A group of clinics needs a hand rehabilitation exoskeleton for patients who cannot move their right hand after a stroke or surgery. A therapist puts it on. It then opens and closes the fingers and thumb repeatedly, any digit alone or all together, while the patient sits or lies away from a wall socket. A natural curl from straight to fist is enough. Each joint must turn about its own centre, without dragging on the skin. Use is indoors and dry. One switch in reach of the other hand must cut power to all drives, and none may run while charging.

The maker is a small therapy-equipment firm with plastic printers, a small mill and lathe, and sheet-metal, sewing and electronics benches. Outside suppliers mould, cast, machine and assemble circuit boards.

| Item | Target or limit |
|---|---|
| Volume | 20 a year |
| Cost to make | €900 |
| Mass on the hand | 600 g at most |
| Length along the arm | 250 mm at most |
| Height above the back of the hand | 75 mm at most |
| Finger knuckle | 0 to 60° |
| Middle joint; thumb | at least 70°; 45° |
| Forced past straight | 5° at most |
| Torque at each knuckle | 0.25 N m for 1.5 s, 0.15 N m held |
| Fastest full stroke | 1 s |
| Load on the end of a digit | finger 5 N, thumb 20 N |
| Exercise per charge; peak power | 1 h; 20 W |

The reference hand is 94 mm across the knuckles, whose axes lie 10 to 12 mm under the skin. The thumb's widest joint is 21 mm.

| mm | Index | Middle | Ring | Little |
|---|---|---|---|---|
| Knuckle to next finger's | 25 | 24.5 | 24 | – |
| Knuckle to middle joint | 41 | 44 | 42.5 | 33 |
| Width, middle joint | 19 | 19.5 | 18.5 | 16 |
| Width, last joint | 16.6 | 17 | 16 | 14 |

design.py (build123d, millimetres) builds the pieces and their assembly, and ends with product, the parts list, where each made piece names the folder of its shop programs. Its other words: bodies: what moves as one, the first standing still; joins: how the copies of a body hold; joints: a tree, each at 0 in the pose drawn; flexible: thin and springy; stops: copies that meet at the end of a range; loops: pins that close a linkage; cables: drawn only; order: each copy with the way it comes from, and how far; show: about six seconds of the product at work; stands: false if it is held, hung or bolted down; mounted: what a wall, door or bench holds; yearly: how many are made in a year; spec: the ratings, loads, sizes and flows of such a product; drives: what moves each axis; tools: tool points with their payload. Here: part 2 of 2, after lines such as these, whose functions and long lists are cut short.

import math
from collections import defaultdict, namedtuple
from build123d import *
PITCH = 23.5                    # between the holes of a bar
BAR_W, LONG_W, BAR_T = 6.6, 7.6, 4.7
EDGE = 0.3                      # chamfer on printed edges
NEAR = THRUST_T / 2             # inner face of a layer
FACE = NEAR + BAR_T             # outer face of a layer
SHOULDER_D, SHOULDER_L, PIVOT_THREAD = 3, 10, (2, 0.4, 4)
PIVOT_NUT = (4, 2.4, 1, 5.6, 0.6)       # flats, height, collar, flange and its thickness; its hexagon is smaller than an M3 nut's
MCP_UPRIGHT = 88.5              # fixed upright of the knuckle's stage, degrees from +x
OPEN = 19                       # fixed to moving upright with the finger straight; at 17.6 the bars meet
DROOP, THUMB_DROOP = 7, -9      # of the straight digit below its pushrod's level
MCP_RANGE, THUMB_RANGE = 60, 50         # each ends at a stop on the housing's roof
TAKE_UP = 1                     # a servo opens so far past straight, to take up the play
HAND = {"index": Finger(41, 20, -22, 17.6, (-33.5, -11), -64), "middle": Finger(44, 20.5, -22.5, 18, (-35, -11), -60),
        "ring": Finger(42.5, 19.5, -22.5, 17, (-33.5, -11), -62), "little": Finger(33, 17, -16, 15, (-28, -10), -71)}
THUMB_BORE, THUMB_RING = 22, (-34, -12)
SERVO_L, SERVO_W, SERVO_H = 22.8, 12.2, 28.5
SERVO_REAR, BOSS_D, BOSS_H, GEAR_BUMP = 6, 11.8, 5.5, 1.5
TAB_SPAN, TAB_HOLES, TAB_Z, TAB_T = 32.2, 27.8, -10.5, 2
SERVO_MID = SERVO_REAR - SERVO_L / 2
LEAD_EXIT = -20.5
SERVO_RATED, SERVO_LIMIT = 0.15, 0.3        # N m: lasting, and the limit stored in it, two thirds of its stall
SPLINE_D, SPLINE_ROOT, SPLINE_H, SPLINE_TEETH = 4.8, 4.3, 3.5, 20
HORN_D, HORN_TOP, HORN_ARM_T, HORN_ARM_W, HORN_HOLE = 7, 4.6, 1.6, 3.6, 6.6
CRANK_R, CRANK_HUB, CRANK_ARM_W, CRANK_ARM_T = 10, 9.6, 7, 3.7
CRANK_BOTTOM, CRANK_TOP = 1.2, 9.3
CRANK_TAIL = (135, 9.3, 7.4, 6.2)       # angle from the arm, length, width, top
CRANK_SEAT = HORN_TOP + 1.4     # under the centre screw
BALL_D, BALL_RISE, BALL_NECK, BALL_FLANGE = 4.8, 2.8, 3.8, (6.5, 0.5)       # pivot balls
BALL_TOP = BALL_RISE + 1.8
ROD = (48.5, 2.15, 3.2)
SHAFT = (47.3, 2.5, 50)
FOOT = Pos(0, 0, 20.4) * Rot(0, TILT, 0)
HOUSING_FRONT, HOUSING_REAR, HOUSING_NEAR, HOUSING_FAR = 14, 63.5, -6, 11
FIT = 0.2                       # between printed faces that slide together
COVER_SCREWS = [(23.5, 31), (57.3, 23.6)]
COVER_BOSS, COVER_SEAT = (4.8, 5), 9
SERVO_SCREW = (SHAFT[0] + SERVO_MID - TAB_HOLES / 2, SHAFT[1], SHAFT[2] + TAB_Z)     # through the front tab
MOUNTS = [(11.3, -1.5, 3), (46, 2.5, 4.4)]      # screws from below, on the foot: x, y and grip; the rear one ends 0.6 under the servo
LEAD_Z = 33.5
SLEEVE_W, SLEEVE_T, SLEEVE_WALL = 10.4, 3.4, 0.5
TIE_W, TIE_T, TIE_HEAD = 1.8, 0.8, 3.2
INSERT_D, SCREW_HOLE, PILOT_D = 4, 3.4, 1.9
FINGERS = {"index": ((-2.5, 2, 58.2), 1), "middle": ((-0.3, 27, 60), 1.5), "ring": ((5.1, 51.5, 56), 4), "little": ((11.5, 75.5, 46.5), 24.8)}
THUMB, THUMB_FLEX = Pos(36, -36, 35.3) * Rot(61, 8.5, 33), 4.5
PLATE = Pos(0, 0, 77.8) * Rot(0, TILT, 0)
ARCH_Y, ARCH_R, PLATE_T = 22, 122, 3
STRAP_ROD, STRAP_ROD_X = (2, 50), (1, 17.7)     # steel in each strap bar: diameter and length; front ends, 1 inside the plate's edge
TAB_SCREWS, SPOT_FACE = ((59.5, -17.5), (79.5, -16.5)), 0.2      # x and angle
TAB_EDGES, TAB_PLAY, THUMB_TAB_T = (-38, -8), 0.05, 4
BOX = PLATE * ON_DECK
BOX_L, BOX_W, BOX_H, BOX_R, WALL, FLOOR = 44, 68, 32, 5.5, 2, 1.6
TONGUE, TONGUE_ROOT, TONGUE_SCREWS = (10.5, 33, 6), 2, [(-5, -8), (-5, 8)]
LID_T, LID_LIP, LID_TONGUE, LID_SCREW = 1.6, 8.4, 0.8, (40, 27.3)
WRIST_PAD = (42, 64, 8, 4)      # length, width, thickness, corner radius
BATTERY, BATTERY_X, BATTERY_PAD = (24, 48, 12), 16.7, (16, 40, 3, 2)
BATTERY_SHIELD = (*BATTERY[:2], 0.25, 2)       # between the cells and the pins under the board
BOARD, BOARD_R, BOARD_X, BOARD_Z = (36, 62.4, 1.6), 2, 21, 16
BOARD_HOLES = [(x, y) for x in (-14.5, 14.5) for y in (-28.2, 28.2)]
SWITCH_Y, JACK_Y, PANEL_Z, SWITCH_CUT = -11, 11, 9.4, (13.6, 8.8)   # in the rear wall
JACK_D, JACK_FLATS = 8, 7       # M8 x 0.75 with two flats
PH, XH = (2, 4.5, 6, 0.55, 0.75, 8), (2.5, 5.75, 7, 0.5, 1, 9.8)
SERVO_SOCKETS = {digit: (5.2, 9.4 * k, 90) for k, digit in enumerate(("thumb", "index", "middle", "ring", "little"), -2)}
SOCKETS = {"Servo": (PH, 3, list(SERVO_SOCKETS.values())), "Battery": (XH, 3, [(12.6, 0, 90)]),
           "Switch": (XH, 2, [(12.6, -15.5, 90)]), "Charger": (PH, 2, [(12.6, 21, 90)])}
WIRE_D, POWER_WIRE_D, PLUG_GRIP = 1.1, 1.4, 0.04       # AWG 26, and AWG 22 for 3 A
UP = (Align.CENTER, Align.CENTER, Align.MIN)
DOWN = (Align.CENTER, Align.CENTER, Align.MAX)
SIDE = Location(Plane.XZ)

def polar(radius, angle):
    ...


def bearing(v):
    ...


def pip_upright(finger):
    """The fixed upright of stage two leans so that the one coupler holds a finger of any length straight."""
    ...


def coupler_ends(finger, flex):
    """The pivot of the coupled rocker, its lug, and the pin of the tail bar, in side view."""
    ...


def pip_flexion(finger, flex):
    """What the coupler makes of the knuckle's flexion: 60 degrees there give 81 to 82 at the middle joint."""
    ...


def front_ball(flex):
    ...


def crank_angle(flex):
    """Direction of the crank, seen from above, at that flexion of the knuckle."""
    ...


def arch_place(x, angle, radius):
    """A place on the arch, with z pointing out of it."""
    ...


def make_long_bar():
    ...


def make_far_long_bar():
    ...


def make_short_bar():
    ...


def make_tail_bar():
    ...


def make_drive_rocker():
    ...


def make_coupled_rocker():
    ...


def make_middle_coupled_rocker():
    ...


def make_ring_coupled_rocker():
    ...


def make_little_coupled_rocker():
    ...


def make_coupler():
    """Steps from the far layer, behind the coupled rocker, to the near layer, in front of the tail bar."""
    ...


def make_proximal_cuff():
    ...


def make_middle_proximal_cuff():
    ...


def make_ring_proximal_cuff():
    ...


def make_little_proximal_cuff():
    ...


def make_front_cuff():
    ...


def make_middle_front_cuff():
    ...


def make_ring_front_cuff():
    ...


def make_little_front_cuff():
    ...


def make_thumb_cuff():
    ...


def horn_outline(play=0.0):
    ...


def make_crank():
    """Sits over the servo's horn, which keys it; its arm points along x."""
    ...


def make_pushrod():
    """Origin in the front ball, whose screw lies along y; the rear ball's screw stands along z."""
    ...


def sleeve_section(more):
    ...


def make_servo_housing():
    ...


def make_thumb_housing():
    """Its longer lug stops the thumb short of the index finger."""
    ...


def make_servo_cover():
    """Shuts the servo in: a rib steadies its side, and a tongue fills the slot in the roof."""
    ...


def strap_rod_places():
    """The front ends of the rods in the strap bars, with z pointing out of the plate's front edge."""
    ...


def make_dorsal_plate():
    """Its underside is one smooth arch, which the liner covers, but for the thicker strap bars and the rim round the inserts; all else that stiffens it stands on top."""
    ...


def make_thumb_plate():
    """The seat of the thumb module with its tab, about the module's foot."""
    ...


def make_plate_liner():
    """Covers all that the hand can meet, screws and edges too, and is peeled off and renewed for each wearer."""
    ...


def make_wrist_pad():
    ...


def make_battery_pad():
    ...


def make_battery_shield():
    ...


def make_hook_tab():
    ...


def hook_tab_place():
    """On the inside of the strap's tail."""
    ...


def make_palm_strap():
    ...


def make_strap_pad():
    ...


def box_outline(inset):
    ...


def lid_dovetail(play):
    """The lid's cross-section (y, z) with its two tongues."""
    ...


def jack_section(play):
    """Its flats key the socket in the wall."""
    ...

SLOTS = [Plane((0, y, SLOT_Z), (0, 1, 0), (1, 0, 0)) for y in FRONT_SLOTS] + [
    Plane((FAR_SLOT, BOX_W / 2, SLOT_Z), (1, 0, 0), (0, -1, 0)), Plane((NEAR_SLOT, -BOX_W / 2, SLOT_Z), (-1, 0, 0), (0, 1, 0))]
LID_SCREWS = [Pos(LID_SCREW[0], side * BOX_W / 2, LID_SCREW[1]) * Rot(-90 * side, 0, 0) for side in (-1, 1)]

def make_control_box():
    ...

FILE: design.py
def make_lid():
    half = BOX_W / 2 - WALL - FIT
    with BuildPart() as lid:
        extrude(Plane.XY.offset(BOX_H) * box_outline(WALL + FIT), amount=-LID_T)
        with BuildSketch(Plane.YZ.offset(BOX_R + 1 + FIT)):
            add(lid_dovetail(FIT))
        extrude(amount=BOX_L - BOX_R - 1 - FIT)
        with BuildSketch(Plane.XY.offset(BOX_H - LID_T)):       # lip and two bosses
            with Locations((BOX_L, 0)):
                Rectangle(WALL, 2 * half, align=(Align.MAX, Align.CENTER))
            with Locations((BOX_L, half - 3), (BOX_L, 3 - half)):
                Rectangle(8, 6, align=(Align.MAX, Align.CENTER))
        extrude(amount=LID_T - LID_LIP)
        with Locations(*[at * Pos(0, 0, -WALL - FIT) for at in LID_SCREWS]):
            Hole(INSERT_D / 2, 4.8)
    return lid.part


def socket_pins(series, ways):
    return [((k - (ways - 1) / 2) * series[0], 0) for k in range(ways)]


def make_board():
    """Fuse, charger, 6 V converter for the servos, 3.3 V regulator and wireless controller."""
    with BuildPart() as board:
        with BuildSketch():
            RectangleRounded(BOARD[0], BOARD[1], BOARD_R)
            with Locations(*BOARD_HOLES):
                Circle(1.25, mode=Mode.SUBTRACT)
            for series, ways, spots in SOCKETS.values():
                with Locations(*[Pos(x, y) * Rot(0, 0, turn) * Pos(pin) for x, y, turn in spots for pin in socket_pins(series, ways)]):
                    Circle(series[4] / 2, mode=Mode.SUBTRACT)
        extrude(amount=BOARD[2])
    return board.part


# ---------------------------------------------------------------- bought parts

def cap_screw(d, length, head, key):
    """ISO 4762."""
    with BuildPart() as screw:
        Cylinder(head / 2, d, align=UP)
        fillet(screw.edges().sort_by(Axis.Z)[-1], d / 6)
        Cylinder(d / 2, length, align=DOWN)
        with BuildSketch(Plane.XY.offset(d)):
            RegularPolygon(key / 2, 6, major_radius=False)
        extrude(amount=-0.55 * d, mode=Mode.SUBTRACT)
    return screw.part


def make_pivot_screw():
    """A socket shoulder screw."""
    d, _, length = PIVOT_THREAD
    with BuildPart() as screw:
        Cylinder(2.75, 2.5, align=UP)
        fillet(screw.edges().sort_by(Axis.Z)[-1], 0.5)
        Cylinder(SHOULDER_D / 2, SHOULDER_L, align=DOWN)
        Cylinder(d / 2, SHOULDER_L + length, align=DOWN)
        chamfer(screw.edges().sort_by(Axis.Z)[0], EDGE)
        with BuildSketch(Plane.XY.offset(2.5)):
            RegularPolygon(1.25, 6, major_radius=False)
        extrude(amount=-1.7, mode=Mode.SUBTRACT)
    return screw.part


def make_pivot_nut():
    """A flanged nylon-insert nut, of aluminium as for model aircraft: it carries no load, and rides on the wearer's finger."""
    flats, height, collar, flange, flange_t = PIVOT_NUT
    with BuildPart() as part:
        add(nut(PIVOT_THREAD[0], flats, height, collar))
        add(tube(flange, PIVOT_THREAD[0], flange_t))
    return part.part


def make_mount_screw():
    """ISO 10642 M3x8."""
    with BuildPart() as screw:
        Cone(1.5, 3.36, 1.86, align=DOWN)
        Cylinder(1.5, 8, align=DOWN)
        with BuildSketch():
            RegularPolygon(1, 6, major_radius=False)
        extrude(amount=-1.2, mode=Mode.SUBTRACT)
    return screw.part


def make_strap_rod():
    with BuildPart() as rod:
        Cylinder(STRAP_ROD[0] / 2, STRAP_ROD[1], align=DOWN)
        chamfer(rod.edges().sort_by(Axis.Z)[0], EDGE)
    return rod.part


def tapping_screw(length):
    with BuildPart() as screw:
        Cylinder(2.1, 1.8, align=UP)
        fillet(screw.edges().sort_by(Axis.Z)[-1], 0.8)
        Cylinder(1.1, length - 1.8, align=DOWN)
        with Locations((0, 0, 1.8 - length)):
            Cone(0.2, 1.1, 1.8, align=DOWN)
        with Locations((0, 0, 1.8)):
            Box(2.2, 0.5, 0.9, align=DOWN, mode=Mode.SUBTRACT)
            Box(0.5, 2.2, 0.9, align=DOWN, mode=Mode.SUBTRACT)
    return screw.part


def nut(d, flats, height, collar=0.0):
    with BuildPart() as part:
        with BuildSketch():
            RegularPolygon(flats / 2, 6, major_radius=False)
        extrude(amount=height)
        if collar:
            Cylinder(flats / 2 - 0.15, height + collar, align=UP)
            fillet(part.edges().sort_by(Axis.Z)[-1], 0.45 * collar)
        Hole(d / 2)
    return part.part


def tube(outside, bore, length, align=UP):
    with BuildPart() as part:
        Cylinder(outside / 2, length, align=align)
        Hole(bore / 2)
    return part.part


def make_pivot_ball():
    with BuildPart() as ball:
        with Locations((0, 0, BALL_RISE)):
            Sphere(BALL_D / 2)
        Cylinder(BALL_NECK / 2, BALL_RISE, align=UP)
        Cylinder(BALL_FLANGE[0] / 2, BALL_FLANGE[1], align=UP)
        split(bisect_by=Plane.XY.offset(BALL_TOP), keep=Keep.BOTTOM)
        Hole(1.52)
    return ball.part


def spline_outline():
    with BuildSketch() as outline:
        Polygon(*[polar((SPLINE_ROOT if k % 2 else SPLINE_D) / 2, k * 180 / SPLINE_TEETH) for k in range(2 * SPLINE_TEETH)], align=None)
    return outline.sketch


def make_servo_case():
    with BuildPart() as case:
        with BuildSketch(Plane.XY.offset(-SERVO_H)):
            with Locations((SERVO_MID, 0)):
                RectangleRounded(SERVO_L, SERVO_W, 0.8)
        extrude(amount=SERVO_H - BOSS_H)
        with BuildSketch(Plane.XY.offset(TAB_Z)):
            with Locations((SERVO_MID, 0)):
                RectangleRounded(TAB_SPAN, SERVO_W, 0.8)
                with GridLocations(TAB_HOLES, 0, 2, 1):
                    Circle(1.15, mode=Mode.SUBTRACT)
        extrude(amount=TAB_T)
        with Locations((0, 0, -BOSS_H)):
            Cylinder(BOSS_D / 2, BOSS_H, align=UP)
            with Locations((-6.3, 0)):
                Cylinder(2.8, GEAR_BUMP, align=UP)
        chamfer(case.edges().sort_by(Axis.Z)[-1], 0.5)
        Cylinder(SPLINE_D / 2 + 0.03, BOSS_H, align=DOWN, mode=Mode.SUBTRACT)
    return case.part


def make_servo_output():
    with BuildPart() as shaft:
        Cylinder(SPLINE_D / 2, BOSS_H - 0.05, align=DOWN)
        extrude(spline_outline(), amount=SPLINE_H)
        with Locations((0, 0, SPLINE_H)):
            Hole(1, 6.5)
    return shaft.part


def make_servo_horn():
    with BuildPart() as horn:
        with Locations((0, 0, HORN_TOP)):
            Cylinder(HORN_D / 2, HORN_TOP - 0.4, align=DOWN)
        extrude(Plane.XY.offset(HORN_TOP) * horn_outline(), amount=-HORN_ARM_T)
        extrude(spline_outline(), amount=SPLINE_H, mode=Mode.SUBTRACT)
        Hole(1.1)
        with Locations(polar(HORN_HOLE, CRANK_TAIL[0])):
            Hole(0.8)
    return horn.part


def make_battery():
    with BuildPart() as pack:
        Box(*BATTERY, align=UP)
        fillet(pack.edges().filter_by(Axis.Y), 2)
    return pack.part


def make_stop_switch():
    """KCD11 rocker; its panel face at z = 0, its barbs behind the wall."""
    w, h = SWITCH_CUT[0] - FIT, SWITCH_CUT[1] - FIT
    with BuildPart() as switch:
        Box(15, 10.5, 1.5, align=UP)
        Box(w, h, 9.5, align=DOWN)
        with BuildSketch(Plane.XZ):
            Polygon((-5, 1.5), (5, 1.5), (5, 4), (0, 2.6), (-5, 2), align=None)
            Polygon((-w / 2, -6), (w / 2, -6), (w / 2 + 0.5, -WALL), (-w / 2 - 0.5, -WALL), align=None)
        extrude(amount=3, both=True)
        with Locations((-2.5, 0, -9.5), (2.5, 0, -9.5)):
            Box(0.6, 3, 4, align=DOWN)
    return switch.part


def make_charge_jack():
    with BuildPart() as jack:
        Cylinder(5, 2, align=UP)
        extrude(jack_section(0), amount=-8)
        Cylinder(3.25, 12, align=DOWN)
        with Locations((0, 0, 2)):
            Hole(2.8, 9)
        with Locations((0, 0, -7)):
            Cylinder(1, 7.5, align=UP)
    return jack.part


def jst_socket(series, ways):
    pitch, depth, height, row, hole, _ = series
    with BuildPart() as socket:
        with Locations((0, -row)):
            Box((ways + 1) * pitch - 0.1, depth, height, align=UP)
            with Locations((0, 0, 1.5)):
                Box((ways + 1) * pitch - 1.3, depth - 1.2, height, align=UP, mode=Mode.SUBTRACT)
                with Locations((0, depth / 2)):
                    Box(1.6, 2, height, align=UP, mode=Mode.SUBTRACT)
        with Locations(*socket_pins(series, ways)):
            Cylinder(hole / 2 - 0.1, BOARD[2] + 0.6, align=DOWN)      # clipped after soldering
    return socket.part


def jst_plug(series, ways):
    pitch, depth, _, row, _, mated = series
    with BuildPart() as plug:
        with Locations((0, -row, 1.5)):
            Box((ways + 1) * pitch - 1.3, depth - 1.2 + PLUG_GRIP, mated - 1.5, align=UP)
            with Locations((0, depth / 2 - 0.5)):
                Box(1.5, 1, mated - 1.5, align=UP)
    return plug.part


# ---------------------------------------------------------------- the sleeved servo leads

MODULES = {digit: (Pos(centre), flex) for digit, (centre, flex) in FINGERS.items()} | {"thumb": (THUMB, THUMB_FLEX)}
# Between housing and box: points of the middle line, each with the direction of the sleeve's width
LEAD_WAYS = {
    "index": [((66.1, 4.5, 94), (-1, 0, 1)), ((68.2, 4.5, 99.5), (-1, 0.2, 0)), ((67.4, 4.6, 107.4), (-1, 0.6, 0)), ((66.8, 5, 116), (-0.6, 1, 0)),
              ((70.7, 4.6, 120.8), (0, 1, 0)), ((75, 3.8, 117), (0, 1, 0)), ((77, 2, 109.8), (-0.2, 1, 0)), ((82.4, 0.5, 102.4), (-0.1, 1, 0))],
    "middle": [((68.3, 29.5, 95.7), (-1, 0, 1)), ((70.1, 29.3, 101.5), (-1, 0.4, 0)), ((66.7, 29, 109.7), (-0.7, 1, 0)), ((66.2, 29, 118.3), (-0.3, 1, 0)),
               ((73, 28.7, 125), (0, 1, 0)), ((80, 28.5, 120.6), (0.3, 1, 0)), ((82.4, 28.7, 110.2), (0.7, 1, 0)), ((84.9, 28.9, 101.9), (0.1, 1, 0))],
    "ring": [((75.2, 54, 91.1), (-0.5, 0.2, 1)), ((79.4, 52.4, 96.7), (-0.7, 0.8, 0.3)), ((80.1, 49.4, 104.7), (-0.1, 1, 0)), ((83.3, 47.6, 108.7), (0, 1, 0)),
             ((86.6, 46, 105.5), (0, 1, 0)), ((87.4, 44.2, 101.1), (0, 1, 0))],
    "little": [((81, 77.5, 82.7), (-0.7, 0, 1)), ((87, 75, 89.7), (-0.8, 0.3, 0.7)), ((95, 70.8, 96), (-0.7, 0, 0.7)), ((102, 64.3, 98.4), (-1, -0.6, 0.3))],
    "thumb": [((96.6, -39, 81), (-0.3, -0.3, 1)), ((102.3, -36.6, 80), (-0.1, 0.4, 1)), ((111.5, -33.5, 78), (0, 0.5, 1)), ((124.5, -28.5, 76), (-0.1, 0.5, 1)),
              ((134, -25.5, 80), (-0.8, 0.3, 0.6)), ((134.3, -23.5, 88), (-1, 0, -0.2)), ((128, -21.5, 94), (-0.8, 0, -0.6)), ((122.4, -18, 97), (-0.9, -0.3, -0.3))],
}


def lead_stations(digit, spacing=1.8):
    """Planes along a lead, from inside the servo housing to inside the box; x is the sleeve's width."""
    start = Plane(MODULES[digit][0] * Location(Plane((HOUSING_REAR, SHAFT[1], LEAD_Z), (0, 0, 1), (1, 0, 0))))
    end = Plane(BOX * Location(SLOTS[list(MODULES).index(digit)]))
    way = [(start.origin, start.x_dir), *[(Vector(p), Vector(w).normalized()) for p, w in LEAD_WAYS[digit]]]
    way.append((end.origin, end.x_dir * math.copysign(1, end.x_dir.dot(way[-1][1]))))
    line = Edge.make_spline([p for p, _ in way], [start.z_dir, end.z_dir], scale=False)
    marks = [0, *[line.param_at_point(p) for p, _ in way[1:-1]], 1]
    planes, count = [start.offset(-spacing * k) for k in (2, 1)], round(line.length / spacing)
    for s in (k / count for k in range(count + 1)):
        i = min(sum(mark <= s for mark in marks), len(way) - 1) - 1
        width = way[i][1] + (way[i + 1][1] - way[i][1]) * ((s - marks[i]) / (marks[i + 1] - marks[i]))
        along = line % s
        planes.append(Plane(line @ s, width - along * width.dot(along), along))
    return planes + [planes[-1].offset(spacing * k) for k in (1, 2, 3)]


def make_sleeve(digit):
    """A soft sleeve, flattened round the servo's three-wire lead."""
    outer, inner = ([plane * sleeve_section(-wall).wire() for plane in lead_stations(digit)] for wall in (0, SLEEVE_WALL))
    ends = [Face(outer[k], [inner[k]]) for k in (0, -1)]
    return Solid(Shell([*Shell.make_loft(outer).faces(), *Shell.make_loft(inner).faces(), *ends]))


def make_cable_tie():
    """Takes a pull on the lead to the box's wall."""
    with BuildPart() as tie:
        extrude(sleeve_section(TIE_T), amount=TIE_W)
        with Locations((0, SLEEVE_T / 2 + 0.1)):
            Box(TIE_HEAD, TIE_HEAD, TIE_HEAD, align=(Align.CENTER, Align.MIN, Align.MIN))
        extrude(sleeve_section(0.02), amount=TIE_HEAD, mode=Mode.SUBTRACT)
    return tie.part


# ---------------------------------------------------------------- places, bodies, joints and order of assembly

places, bodies = defaultdict(list), {"frame": []}
joints, loops, stops, joins, drives, tools, cables = [], [], [], [], [], [], []
TURNED = Rot(180, 0, 0)


def put(piece, at, body="frame"):
    places[piece].append(at)
    bodies.setdefault(body, []).append(name := f"{piece}-{len(places[piece])}")
    return name


def point(at, *local):
    return list((at * Pos(*local)).position) if local else list(at.position)


def way(at, *local):
    return list((at * Pos(*local)).position - at.position)


def step(copies, direction, travel=20):
    return {"put": copies, "from": direction, "travel": travel}


def body_of(copy):
    return next(body for body, copies in bodies.items() if copy in copies)


class Digit:
    """One servo module with its linkage, built aside as a group."""

    def __init__(self, name):
        self.name, (self.at, self.flex), self.finger = name, MODULES[name], HAND.get(name)
        self.side, self.foot = self.at * SIDE, self.at * FOOT
        self.near, self.far, self.up, self.down = (way(self.at, *v) for v in ((0, -1, 0), (0, 1, 0), (0, 0, 1), (0, 0, -1)))
        self.over, self.under = way(self.foot, 0, 0, 1), way(self.foot, 0, 0, -1)
        self.steps = []
        housing, finger, flex = self.build_servo(), self.finger, self.flex
        if finger:
            tail, first = self.build_stage("MCP", housing, Vector(), MCP_UPRIGHT, flex, DROOP, "Drive rocker", "Tail bar", self.own("proximal cuff"))
            _, self.cuff = self.build_stage("PIP", first, polar(-finger.phalanx, DROOP + flex), pip_upright(finger) + flex, pip_flexion(finger, flex), DROOP + flex,
                                            self.own("coupled rocker"), "Short bar", self.own("front cuff"))
            self.build_coupler(tail)
        else:
            _, self.cuff = self.build_stage("MCP", housing, Vector(), MCP_UPRIGHT, flex, THUMB_DROOP, "Drive rocker", "Short bar", "Thumb cuff")
        self.build_pushrod()
        ring = finger.front_ring if finger else THUMB_RING
        tools.append({"on": self.cuff, "at": point(places[self.cuff.rpartition("-")[0]][-1], sum(ring) / 2, 0, 0), "payload_kg": 0.1})

    def own(self, piece):
        return (piece if self.name == "index" else f"{self.name} {piece}").capitalize()

    def body(self, link):
        return f"{self.name} {link}"

    def lay(self, piece, link, origin, angle, z):
        return put(piece, self.side * Pos(origin.X, origin.Y, z) * Rot(0, 0, angle), self.body(link))

    def hinge(self, link, on, spot):
        joints.append({"name": self.body(link), "type": "hinge", "on": on, "moves": self.body(link), "at": point(self.side, spot.X, spot.Y, 0), "axis": self.near})

    def loop(self, first, second, spot):
        loops.append({"between": [first, second], "at": point(self.side, spot.X, spot.Y, 0), "axis": self.near})

    def bolts(self, pivots):
        """Each shoulder screw slips through both layers, and its locknut is tightened on the shoulder."""
        screws = [put("Pivot screw", self.side * Pos(p.X, p.Y, SHOULDER_L - FACE), body_of(far)) for p, far, _ in pivots]
        self.steps.append(step(screws, self.near))
        self.steps.append(step([put("Pivot nut", self.side * Pos(p.X, p.Y, -FACE) * TURNED * Rot(0, 0, -turn), body_of(far)) for p, far, turn in pivots], self.far))

    def build_servo(self):
        at, body = self.at, self.body("crank")
        self.shaft = at * Pos(SHAFT) * Rot(0, 0, crank_angle(self.flex))
        housing, case, output, crank = put("Servo housing" if self.finger else "Thumb housing", at), put("Servo", at * Pos(SHAFT)), put("Servo output", self.shaft, body), put("Crank", self.shaft, body)
        inserts = [put(piece, self.foot * Pos(x, y) * TURNED) for piece, (x, y, _) in zip(("Long insert", "Insert"), MOUNTS)]
        joins.extend([insert, housing, "press"] for insert in inserts)
        self.steps += [
            step([housing], self.up), step(inserts, self.under), step([case, output], self.near),
            step([put("Servo screw", at * Pos(SERVO_SCREW) * TURNED)], self.down, 35), step([put("Servo cover", at)], self.near),
            step([put("Cover screw", at * Pos(x, COVER_SEAT, z) * Rot(-90, 0, 0)) for x, z in COVER_SCREWS], self.far),
            step([put("Servo horn", self.shaft, body)], self.up), step([crank], self.up),
            step([put("Horn screw", self.shaft * Pos(0, 0, CRANK_SEAT), body),
                  put("Crank screw", self.shaft * Pos(polar(HORN_HOLE, CRANK_TAIL[0])) * Pos(0, 0, CRANK_TAIL[3]), body)], self.up)]
        self.stroke = [round(crank_angle(self.flex) - crank_angle(flex), 1) for flex in (-TAKE_UP, MCP_RANGE if self.finger else THUMB_RANGE)]
        joints.append({"name": self.body("servo"), "type": "hinge", "on": "frame", "moves": body, "at": point(self.shaft), "axis": self.down, "range": self.stroke})
        drives.append({"joint": self.body("servo"), "by": [case, output], "rated": SERVO_RATED, "peak": SERVO_LIMIT, "speed": 440, "brake": False})
        stops.append({"joint": self.body("servo"), "at": self.stroke[1], "between": [crank, housing]})
        return housing

    def build_stage(self, joint, base, centre, fixed, flex, axis, rocker_piece, short_piece, cuff_piece):
        """A double parallelogram about centre: the near layer turns with the cuff, the far layer stays parallel to the base's upright."""
        moving = fixed + OPEN + flex
        grid = lambda i, k: centre + polar(i * PITCH, fixed) + polar(k * PITCH, moving)
        rocker, near, far, short, cuff = (f"{joint} {link}" for link in ("rocker", "near bar", "far bar", "short bar", "cuff"))
        self.steps.append(step([self.lay("Long bar", near, grid(1, 0), moving, NEAR), self.lay(rocker_piece, rocker, grid(2, 0), moving, NEAR)], self.near))
        self.bolts([(grid(1, 0), base, fixed), (grid(2, 0), base, fixed)])
        self.steps.append(step([far_bar := self.lay("Far long bar", far, grid(0, 1), fixed, -FACE), short_bar := self.lay(short_piece, short, grid(0, 2), fixed, -FACE)], self.far))
        self.bolts([(grid(1, 1), far_bar, fixed), (grid(2, 1), far_bar, fixed), (grid(1, 2), short_bar, fixed)])
        self.steps.append(step([copy := self.lay(cuff_piece, cuff, centre, axis + flex, 0)], self.near, 30))
        self.bolts([(grid(0, 1), far_bar, fixed), (grid(0, 2), short_bar, fixed)])
        self.hinge(rocker, body_of(base), grid(2, 0))
        self.hinge(near, body_of(base), grid(1, 0))
        self.hinge(far, self.body(near), grid(1, 1))
        self.hinge(short, self.body(near), grid(1, 2))
        self.hinge(cuff, self.body(far), grid(0, 1))
        self.loop(self.body(rocker), self.body(far), grid(2, 1))
        self.loop(self.body(short), self.body(cuff), grid(0, 2))
        return short_bar, copy

    def build_coupler(self, tail):
        _, lug, pin = coupler_ends(self.finger, self.flex)
        lift = polar(1, 108 + self.flex)
        self.steps.append(step([coupler := self.lay("Coupler", "coupler", lug, bearing(pin - lug), 0)], way(self.side, lift.X, lift.Y, 0), 60))
        self.bolts([(lug, coupler, 0), (pin, tail, 0)])
        self.hinge("coupler", body_of(tail), pin)
        self.loop(body_of(coupler), self.body("PIP rocker"), lug)

    def build_pushrod(self):
        """The balls' screws are tightened to 0.12 N m, which puts 9 MPa under a flange."""
        rocker, crank, rod = self.body("MCP rocker"), self.body("crank"), self.body("pushrod")
        front = self.at * Pos(front_ball(self.flex)) * SIDE * Pos(0, 0, -BALL_RISE)
        rear = self.shaft * Pos(CRANK_R, 0, CRANK_TOP)
        span = (self.at.inverse() * rear * Pos(0, 0, BALL_RISE)).position - front_ball(self.flex)
        own = Vector(ROD)
        swing = Location((0, 0, 0), own.cross(span), own.get_angle(span))
        balls = [put("Pivot ball", front, rocker), put("Pivot ball", rear, crank)]
        pushrod = put("Pushrod", self.at * Pos(front_ball(self.flex)) * swing, rod)
        self.steps += [
            {"group": self.body("rod"), "steps": [step([pushrod], self.up), step(balls[:1], self.far), step(balls[1:], self.down)]},
            step(["@" + self.body("rod")], self.near, 30),
            step([put("Rod screw", front * Pos(0, 0, BALL_TOP), rocker)], self.near),
            step([put("Locknut", front * Pos(0, 0, -BAR_T) * TURNED, rocker)], self.far),
            step([put("Locknut", rear * Pos(0, 0, -CRANK_ARM_T) * TURNED * Rot(0, 0, 30), crank)], self.near),
            step([put("Rod screw", rear * Pos(0, 0, BALL_TOP), crank)], self.up)]
        joints.append({"name": rod, "type": "ball", "on": crank, "moves": rod, "at": point(rear, 0, 0, BALL_RISE), "axis": self.up})
        loops.append({"between": [rod, rocker], "type": "ball", "at": point(front, 0, 0, BALL_RISE), "axis": self.near})

    def mount(self):
        return [put("Mount screw", self.foot * Pos(x, y, -grip) * TURNED) for x, y, grip in MOUNTS]


digits = {name: Digit(name) for name in MODULES}
thumb = digits["thumb"]
BOX_UP, BOX_DOWN, BOX_REAR = (way(BOX, *v) for v in ((0, 0, 1), (0, 0, -1), (1, 0, 0)))
ON_BOARD = BOX * Pos(BOARD_X, 0, BOARD_Z + BOARD[2])
SWITCH_AT, JACK_AT = (BOX * Location(Plane.YZ.offset(BOX_L)) * Pos(y, PANEL_Z) for y in (SWITCH_Y, JACK_Y))
TAB_OUT = [way(PLATE * arch_place(*spot, 0), 0, 0, 1) for spot in TAB_SCREWS]

plate, thumb_plate, box, lid = put("Dorsal plate", PLATE), put("Thumb plate", thumb.foot), put("Control box", BOX), put("Lid", BOX)
board = put("Board", ON_BOARD * Pos(0, 0, -BOARD[2]))
tab_inserts = [put("Insert", PLATE * arch_place(*spot, ARCH_R)) for spot in TAB_SCREWS]
box_inserts = [put("Long insert", BOX * Pos(x, y)) for x, y in TONGUE_SCREWS]
strap_rods = [put("Strap rod", PLATE * place) for place in strap_rod_places()]
lid_inserts = [put("Insert", BOX * at * Pos(0, 0, -WALL - FIT)) for at in LID_SCREWS]
sockets, plugs = [], []
for kind, (_, _, spots) in SOCKETS.items():
    for x, y, turn in spots:
        sockets.append(put(f"{kind} socket", ON_BOARD * Pos(x, y) * Rot(0, 0, turn)))
        plugs.append(put(f"{kind} plug", ON_BOARD * Pos(x, y) * Rot(0, 0, turn)))

sleeves = [put(f"{name.capitalize()} sleeve", Pos()) for name in digits]
ties = [put("Cable tie", BOX * Location(slot.offset(WALL))) for slot in SLOTS]

order = [
    step([plate], [0, 0, 1]), step(strap_rods, way(PLATE, -1, 0, 0), 60), *[step([insert], out) for insert, out in zip(tab_inserts, TAB_OUT)], step(box_inserts, BOX_UP),
    *[entry for digit in reversed(digits.values()) if digit is not thumb for entry in (
        {"group": digit.name, "steps": digit.steps}, step(["@" + digit.name], digit.over, 100), step(digit.mount(), digit.under))],
    {"group": "thumb", "steps": [*thumb.steps, step([thumb_plate], thumb.under), step(thumb.mount(), thumb.under)]},
    step(["@thumb"], TAB_OUT[0], 60),
    *[step([put("Plate screw", PLATE * arch_place(*spot, ARCH_R + THUMB_TAB_T - SPOT_FACE))], out) for spot, out in zip(TAB_SCREWS, TAB_OUT)],
    step([box], BOX_UP, 50),
    step([put("Box screw", BOX * Pos(x, y, TONGUE[2])) for x, y in TONGUE_SCREWS], BOX_UP),
    step([put("Stop switch", SWITCH_AT), put("Charge jack", JACK_AT)], BOX_REAR),
    {"put": [put("Jack nut", JACK_AT * Pos(0, 0, -WALL) * TURNED)], "path": [way(BOX, -12, 0, 0), way(BOX, 0, 0, 40)]},
    step([put("Battery", BOX * Pos(BATTERY_X, 0, FLOOR))], BOX_UP, 40),
    step([put("Battery shield", BOX * Pos(BATTERY_X, 0, FLOOR + BATTERY[2]))], BOX_UP, 40),
    step([put("Battery pad", BOX * Pos(BATTERY_X, 0, FLOOR + BATTERY[2] + BATTERY_SHIELD[2]))], BOX_UP, 40),
    {"group": "controller", "steps": [step([board], BOX_UP), step(sockets, BOX_UP)]},
    step(["@controller"], BOX_UP, 30),
    step([put("Board screw", ON_BOARD * Pos(x, y)) for x, y in BOARD_HOLES], BOX_UP, 30),
    {"put": sleeves, "in_place": "threaded"},
    {"put": ties, "in_place": "tied"},
    step(plugs, BOX_UP),
    {"group": "lid", "steps": [step([lid], BOX_UP), step(lid_inserts[:1], [0, -1, 0]), step(lid_inserts[1:], [0, 1, 0])]},
    step(["@lid"], BOX_REAR, 50),
    *[step([put("Lid screw", BOX * at)], way(BOX * at, 0, 0, 1)) for at in LID_SCREWS],
    step([put("Wrist pad", BOX * Pos(BOX_L / 2, 0, -WRIST_PAD[2]))], BOX_DOWN),
    step([put("Plate liner", PLATE)], BOX_DOWN, 30),
    {"put": [put("Palm strap", PLATE)], "in_place": "threaded"},
    step([put("Strap pad", PLATE)], BOX_REAR, 40),
    step([put("Hook tab", PLATE * hook_tab_place())], BOX_REAR, 40),
]
joins += [[insert, plate, "press"] for insert in tab_inserts + box_inserts] + [[insert, lid, "press"] for insert in lid_inserts]
joins += [[socket, board, "solder"] for socket in sockets] + [[plug, socket, "press"] for plug, socket in zip(plugs, sockets)]
joins += [["Stop switch-1", box, "snap"], ["Battery shield-1", "Battery-1", "glue"], ["Battery pad-1", "Battery shield-1", "glue"],
          ["Wrist pad-1", box, "glue"], ["Plate liner-1", plate, "glue"]]
joins += [["Palm strap-1", plate, "sew"], ["Hook tab-1", "Palm strap-1", "sew"], ["Strap pad-1", "Palm strap-1", "sew"]]
joins += [[tie, sleeve, "tie"] for tie, sleeve in zip(ties, sleeves)]
joins += [[rod, plate, "glue"] for rod in strap_rods]


def run(at, spot, heading):
    return ["frame", point(at, *spot), way(at, *heading)]


def plug_tops(kind, spot):
    """Where each wire enters its plug, in the box's coordinates."""
    series, ways, _ = SOCKETS[kind]
    return [Vector(BOARD_X + spot[0] + series[3], spot[1] + pin, BOARD_Z + BOARD[2] + series[5]) for pin, _ in socket_pins(series, ways)]


def servo_lead(name):
    """Return, 6 V and bus side by side: out of the servo, through its sleeve and over the board, down into its plug."""
    at, stations = MODULES[name][0], lead_stations(name)
    slot = SLOTS[list(MODULES).index(name)]
    for k, (top, colour) in enumerate(zip(plug_tops("Servo", SERVO_SOCKETS[name]), ("brown", "red", "orange"))):
        aside = (k - 1) * (WIRE_D + 0.1)
        arrive = slot.z_dir if name == "thumb" else Vector(1, 0, 0)
        through = [run(at, (SHAFT[0] + SERVO_REAR, SHAFT[1], SHAFT[2] + LEAD_EXIT + aside), (1, 0, 0))]
        through += [["frame", list(plane.origin + plane.x_dir * aside), list(plane.z_dir)] for plane in [*stations[:-1:2], stations[-1]]]
        through += [run(BOX, top - arrive * 3.5 + Vector(0, 0, 3.5), arrive), run(BOX, top, (0, 0, -1))]
        cables.append({"d": WIRE_D, "finish": f"{colour} plastic", "through": through})


def box_lead(kind, d, colours, starts):
    """Wires from under the board, up through the gap at the rear wall and down into their plug."""
    gap, crest = (BOARD_X + BOARD[0] / 2 + BOX_L - WALL) / 2, BOX_H - LID_T - d / 2 - 0.3
    for top, colour, start in zip(plug_tops(kind, SOCKETS[kind][2][0]), colours, starts):
        through = [run(BOX, spot, heading) for spot, heading in start]
        through += [run(BOX, (gap, top.Y, BOARD_Z + 1), (0, 0, 1)), run(BOX, (gap, top.Y, crest - 3), (0, 0, 1)),
                    run(BOX, ((gap + top.X) / 2, top.Y, crest), (-1, 0, 0)), run(BOX, top, (0, 0, -1))]
        cables.append({"d": d, "finish": f"{colour} plastic", "through": through})


for name in digits:
    servo_lead(name)
box_lead("Battery", POWER_WIRE_D, ("red", "yellow", "black"), [[((BATTERY_X + BATTERY[0] / 2, y, 11), (1, 0, 0)), ((36.5, y, 11), (1, 0, 0))] for y in (-2.5, 0, 2.5)])
box_lead("Switch", POWER_WIRE_D, ("red", "red"),
         [[((32.5, SWITCH_Y + y, PANEL_Z + z), (0, 0, z)), ((32.5, SWITCH_Y - 6, PANEL_Z + 2 * z), (0, -1, 0)), ((36.5, SWITCH_Y - 9.5, PANEL_Z + z), (1, 0, 0))] for y, z in ((-2.5, -1.5), (2.5, 1.5))])
box_lead("Charger", WIRE_D, ("red", "black"), [[((33.5 + x, JACK_Y + 3.25, PANEL_Z), (0, 1, 0)), ((37, 21 - x, 10), (1, 0, 0))] for x in (1, -1)])


def pose(seconds, rest=0.02, **shares):
    return {"move": {f"{name} servo": round(digit.stroke[0] + shares.get(name, rest) * (digit.stroke[1] - digit.stroke[0]), 1) for name, digit in digits.items()},
            "seconds": seconds}


def copies(piece, shape):
    return [at * shape for at in places[piece]]


if __name__ == "__main__":
    assembly = Compound(children=[
        *copies("Dorsal plate", make_dorsal_plate()),  # Dorsal plate
        *copies("Thumb plate", make_thumb_plate()),  # Thumb plate
        *copies("Servo housing", make_servo_housing()),  # Servo housing
        *copies("Thumb housing", make_thumb_housing()),  # Thumb housing
        *copies("Servo cover", make_servo_cover()),  # Servo cover
        *copies("Crank", make_crank()),  # Crank
        *copies("Pushrod", make_pushrod()),  # Pushrod
        *copies("Drive rocker", make_drive_rocker()),  # Drive rocker
        *copies("Coupled rocker", make_coupled_rocker()),  # Coupled rocker
        *copies("Middle coupled rocker", make_middle_coupled_rocker()),  # Middle coupled rocker
        *copies("Ring coupled rocker", make_ring_coupled_rocker()),  # Ring coupled rocker
        *copies("Little coupled rocker", make_little_coupled_rocker()),  # Little coupled rocker
        *copies("Long bar", make_long_bar()),  # Long bar
        *copies("Far long bar", make_far_long_bar()),  # Far long bar
        *copies("Short bar", make_short_bar()),  # Short bar
        *copies("Tail bar", make_tail_bar()),  # Tail bar
        *copies("Coupler", make_coupler()),  # Coupler
        *copies("Proximal cuff", make_proximal_cuff()),  # Proximal cuff
        *copies("Middle proximal cuff", make_middle_proximal_cuff()),  # Middle proximal cuff
        *copies("Ring proximal cuff", make_ring_proximal_cuff()),  # Ring proximal cuff
        *copies("Little proximal cuff", make_little_proximal_cuff()),  # Little proximal cuff
        *copies("Front cuff", make_front_cuff()),  # Front cuff
        *copies("Middle front cuff", make_middle_front_cuff()),  # Middle front cuff
        *copies("Ring front cuff", make_ring_front_cuff()),  # Ring front cuff
        *copies("Little front cuff", make_little_front_cuff()),  # Little front cuff
        *copies("Thumb cuff", make_thumb_cuff()),  # Thumb cuff
        *copies("Control box", make_control_box()),  # Control box
        *copies("Lid", make_lid()),  # Lid
        *copies("Board", make_board()),  # Board
        *copies("Palm strap", make_palm_strap()),  # Palm strap
        *copies("Strap pad", make_strap_pad()),  # Strap pad
        *copies("Hook tab", make_hook_tab()),  # Hook tab
        *copies("Plate liner", make_plate_liner()),  # Plate liner
        *copies("Wrist pad", make_wrist_pad()),  # Wrist pad
        *copies("Battery pad", make_battery_pad()),  # Battery pad
        *copies("Battery shield", make_battery_shield()),  # Battery shield
        *copies("Servo", make_servo_case()),  # Servo
        *copies("Servo output", make_servo_output()),  # Servo output
        *copies("Servo horn", make_servo_horn()),  # Servo horn
        *copies("Horn screw", cap_screw(2, 6, 3.8, 1.5)),  # Horn screw
        *copies("Crank screw", cap_screw(1.6, 4, 3, 1.5)),  # Crank screw
        *copies("Servo screw", tapping_screw(6.5)),  # Servo screw
        *copies("Cover screw", tapping_screw(16)),  # Cover screw
        *copies("Pivot ball", make_pivot_ball()),  # Pivot ball
        *copies("Rod screw", cap_screw(3, 14, 5.5, 2.5)),  # Rod screw
        *copies("Locknut", nut(3, 5.5, 2.4, 1.6)),  # Locknut
        *copies("Pivot screw", make_pivot_screw()),  # Pivot screw
        *copies("Pivot nut", make_pivot_nut()),  # Pivot nut
        *copies("Mount screw", make_mount_screw()),  # Mount screw
        *copies("Lid screw", cap_screw(3, 6, 5.5, 2.5)),  # Lid screw
        *copies("Plate screw", cap_screw(3, 8, 5.5, 2.5)),  # Plate screw
        *copies("Box screw", cap_screw(3, 12, 5.5, 2.5)),  # Box screw
        *copies("Board screw", tapping_screw(9.5)),  # Board screw
        *copies("Insert", tube(INSERT_D, 3, 4, DOWN)),  # Insert
        *copies("Long insert", tube(INSERT_D, 3, 6, DOWN)),  # Long insert
        *copies("Strap rod", make_strap_rod()),  # Strap rod
        *copies("Battery", make_battery()),  # Battery
        *copies("Stop switch", make_stop_switch()),  # Stop switch
        *copies("Charge jack", make_charge_jack()),  # Charge jack
        *copies("Jack nut", nut(JACK_D, 10, 2)),  # Jack nut
        *copies("Servo socket", jst_socket(PH, 3)),  # Servo socket
        *copies("Servo plug", jst_plug(PH, 3)),  # Servo plug
        *copies("Battery socket", jst_socket(XH, 3)),  # Battery socket
        *copies("Battery plug", jst_plug(XH, 3)),  # Battery plug
        *copies("Switch socket", jst_socket(XH, 2)),  # Switch socket
        *copies("Switch plug", jst_plug(XH, 2)),  # Switch plug
        *copies("Charger socket", jst_socket(PH, 2)),  # Charger socket
        *copies("Charger plug", jst_plug(PH, 2)),  # Charger plug
        *copies("Cable tie", make_cable_tie()),  # Cable tie
        *copies("Index sleeve", make_sleeve("index")),  # Index sleeve
        *copies("Middle sleeve", make_sleeve("middle")),  # Middle sleeve
        *copies("Ring sleeve", make_sleeve("ring")),  # Ring sleeve
        *copies("Little sleeve", make_sleeve("little")),  # Little sleeve
        *copies("Thumb sleeve", make_sleeve("thumb")),  # Thumb sleeve
    ])

# The long bars take most of the bending and are milled from aluminium. The other links are of PLA, which is stiffer and stronger than PETG;
# what lies by a warm servo or the battery is of PETG.
PRINTED = {"PETG": ["Dorsal plate", "Thumb plate", "Servo housing", "Thumb housing", "Servo cover", "Crank", "Control box"],
           "PLA": ["Pushrod", "Drive rocker", "Short bar", "Tail bar", "Coupler", "Thumb cuff",
                   *[digits[name].own(piece) for piece in ("coupled rocker", "proximal cuff", "front cuff") for name in FINGERS]]}
SERVO = "serial-bus micro servo 23 x 12 x 28.5, metal gears and case, 6 V, 0.15 N m rated, 0.45 N m stalled, with torque limit and overload and heat cut-out"


def made(piece, material, finish, **more):
    return {piece: {"folder": piece.lower().replace(" ", "_"), "material": material, "finish": finish, **more}}


def threaded(d, pitch, start, end, male=False):
    return [{"male": male, "d": d, "pitch": pitch, "from": list(start), "to": list(end)}]


product = {
    "name": "Hand rehabilitation exoskeleton",
    "yearly": 20,
    "pieces": {
        **{name: entry for material, pieces in PRINTED.items() for piece in pieces for name, entry in made(piece, material, "white plastic").items()},
        **made("Lid", "PETG", "#d3dbea plastic"),
        **made("Long bar", "aluminium 7075-T6", "aluminium"),
        **made("Far long bar", "aluminium 7075-T6", "aluminium"),
        **made("Board", "FR4", "green plastic"),
        **made("Palm strap", "fabric", "black fabric"),
        **made("Hook tab", "fabric", "black fabric"),
        **made("Plate liner", "foam", "black foam"),
        **made("Strap pad", "foam", "black foam"),
        **made("Wrist pad", "foam", "black foam"),
        **made("Battery pad", "foam", "black foam"),
        **made("Battery shield", "PET", "white plastic"),
        "Servo": {"bought": SERVO, "finish": "grey plastic", "grams": 19.4},
        "Servo output": {"bought": SERVO, "finish": "brass", "grams": 1.2, "threads": threaded(2, 0.4, (0, 0, SPLINE_H), (0, 0, -3))},
        "Servo horn": {"bought": "servo horn, 20 teeth, one arm", "material": "PA6", "finish": "grey plastic", "grams": 0.2,
                       "threads": threaded(1.6, 0.35, *(polar(HORN_HOLE, CRANK_TAIL[0]) + Vector(0, 0, z) for z in (HORN_TOP, HORN_TOP - HORN_ARM_T)))},
        "Horn screw": {"bought": "ISO4762 M2x6", "finish": "stainless steel"},
        "Crank screw": {"bought": "ISO4762 M1.6x4", "finish": "blackened steel"},
        "Servo screw": {"bought": "TAPPING 2.2x6.5", "finish": "stainless steel"},
        "Cover screw": {"bought": "TAPPING 2.2x16", "finish": "stainless steel"},
        "Pivot ball": {"bought": "flanged pivot ball 4.8 mm, 3 mm bore", "material": "stainless steel 304", "finish": "stainless steel", "grams": 0.3},
        "Rod screw": {"bought": "ISO4762 M3x14", "finish": "stainless steel"},
        "Locknut": {"bought": "ISO10511 M3", "finish": "stainless steel"},
        "Pivot screw": {"bought": "socket shoulder screw, ground shoulder 3 x 10, M2", "material": "stainless steel 303", "finish": "stainless steel",
                        "threads": threaded(*PIVOT_THREAD[:2], (0, 0, -SHOULDER_L), (0, 0, -SHOULDER_L - PIVOT_THREAD[2]), male=True)},
        "Pivot nut": {"bought": "flanged nylon-insert nut M2", "material": "aluminium 7075-T6", "finish": "aluminium",
                      "threads": threaded(*PIVOT_THREAD[:2], (0, 0, 0), (0, 0, PIVOT_NUT[1]))},
        "Mount screw": {"bought": "ISO10642 M3x8", "finish": "stainless steel"},
        "Lid screw": {"bought": "ISO4762 M3x6", "finish": "stainless steel"},
        "Plate screw": {"bought": "ISO4762 M3x8", "finish": "stainless steel"},
        "Box screw": {"bought": "ISO4762 M3x12", "finish": "stainless steel"},
        "Board screw": {"bought": "TAPPING 2.2x9.5"},
        "Insert": {"bought": "INSERT M3x4"},
        "Long insert": {"bought": "INSERT M3x6"},
        "Strap rod": {"bought": "stainless spring wire 2 mm, straight, cut to 50", "material": "stainless steel 304", "finish": "stainless steel"},
        "Battery": {"bought": "lithium polymer battery 2S 7.4 V 650 mAh 10C with protection circuit, balancer and thermistor", "finish": "blue plastic", "grams": 33},
        "Stop switch": {"bought": "latching rocker switch KCD11, 6 A", "finish": "red plastic", "grams": 2},
        "Cable tie": {"bought": "cable tie 1.8 x 70, cut off", "material": "PA6", "finish": "black plastic", "flexible": True},
        "Charge jack": {"bought": "DC panel socket 5.5 x 2.1, M8 x 0.75 with two flats, 12 V 1 A", "finish": "nickel", "grams": 2.5,
                        "threads": threaded(JACK_D, 0.75, (0, 0, 0), (0, 0, -8), male=True)},
        "Jack nut": {"bought": "panel nut M8 x 0.75, 10 across flats", "material": "brass C360", "finish": "nickel", "grams": 0.6, "threads": threaded(JACK_D, 0.75, (0, 0, 0), (0, 0, 2))},
        **{f"{kind} {half}": {"bought": f"JST {'PH' if series is PH else 'XH'} {half}, {ways} ways, {2 if series is PH else 3} A", "material": "PA6", "finish": "white plastic", "grams": 0.25}
           for kind, (series, ways, _) in SOCKETS.items() for half in ("socket", "plug")},
        **{sleeve.rpartition("-")[0]: {"bought": "soft PVC sleeving, 7 mm bore, cut to length", "material": "PVC", "finish": "black plastic", "flexible": True} for sleeve in sleeves},
    },
    "bodies": bodies,
    "joins": joins,
    "joints": joints,
    "stops": stops,
    "loops": loops,
    "drives": drives,
    "tools": tools,
    # Rails: 7.4 V, 3 A at most, from the battery (J1) through the 3 A fuse and the latching stop switch (J2), which cuts all drives;
    # 6 V, 5 A from converter U1 to the five servos, 0.55 A each at their limit; 3.3 V, 0.4 A from regulator U2 to controller U3.
    # U1 runs only while U3 holds its RUN line high and no adapter is plugged in, so a reset by the watchdog also cuts the drives.
    # Each servo holds its own driver, encoder and limits. Its lead (return, 6 V, bus) ends at J3 thumb, J4 index, J5 middle, J6 ring, J7 little.
    # Stored in each, and kept even if U3 hangs: the wearer's two end angles, a ceiling of 0.3 N m, and a fall to its rated torque after 2 s.
    # At the ceiling the long bars bear 27 MPa with the load on a cuff; against a locked middle joint they bear 35, and a coupler 22.
    # Below the ceiling U3 sets 0.12 to 0.2 N m along the stroke, for 0.25 N m on the knuckle: 11 N on a first cuff, 13 to 18 MPa in the bars,
    # and 2.9 N on the index's front cuff, rising to 5 in the fist.
    # A 9 V adapter (12 at most) feeds charger U4 by the jack and J8; U4 gives 8.4 V, 0.2 A, and watches the battery's thermistor on the third wire of J1.
    "cables": cables,
    "order": order,
    "show": [pose(0.5), pose(1.4, 0.98), pose(1.1), *[pose(0.5, **{name: 0.7}) for name in FINGERS], pose(0.9, index=0.95, thumb=0.98), pose(0.8)],
    "stands": False,
    "mounted": [plate],
    # The watts are those of five servos at their limit; an exercise takes about 3.5 W, three quarters of the battery in an hour.
    # The loads are what a servo at its limit puts on the last cuff of its digit at mid-stroke.
    "spec": {"grams": 580, "size": [220, None, None], "volts": 7.4, "watts": 20, "run_hours": 1,
             "work": [{"drive": "index servo", "by": "motor", "out": "index MCP rocker", "travel": MCP_RANGE, "newtons": 200, "rated": 1000 * SERVO_RATED}],
             "loads": [{"on": digit.cuff, "newtons": 20 if digit is thumb else 5, "way": digit.up} for digit in digits.values()]},
}
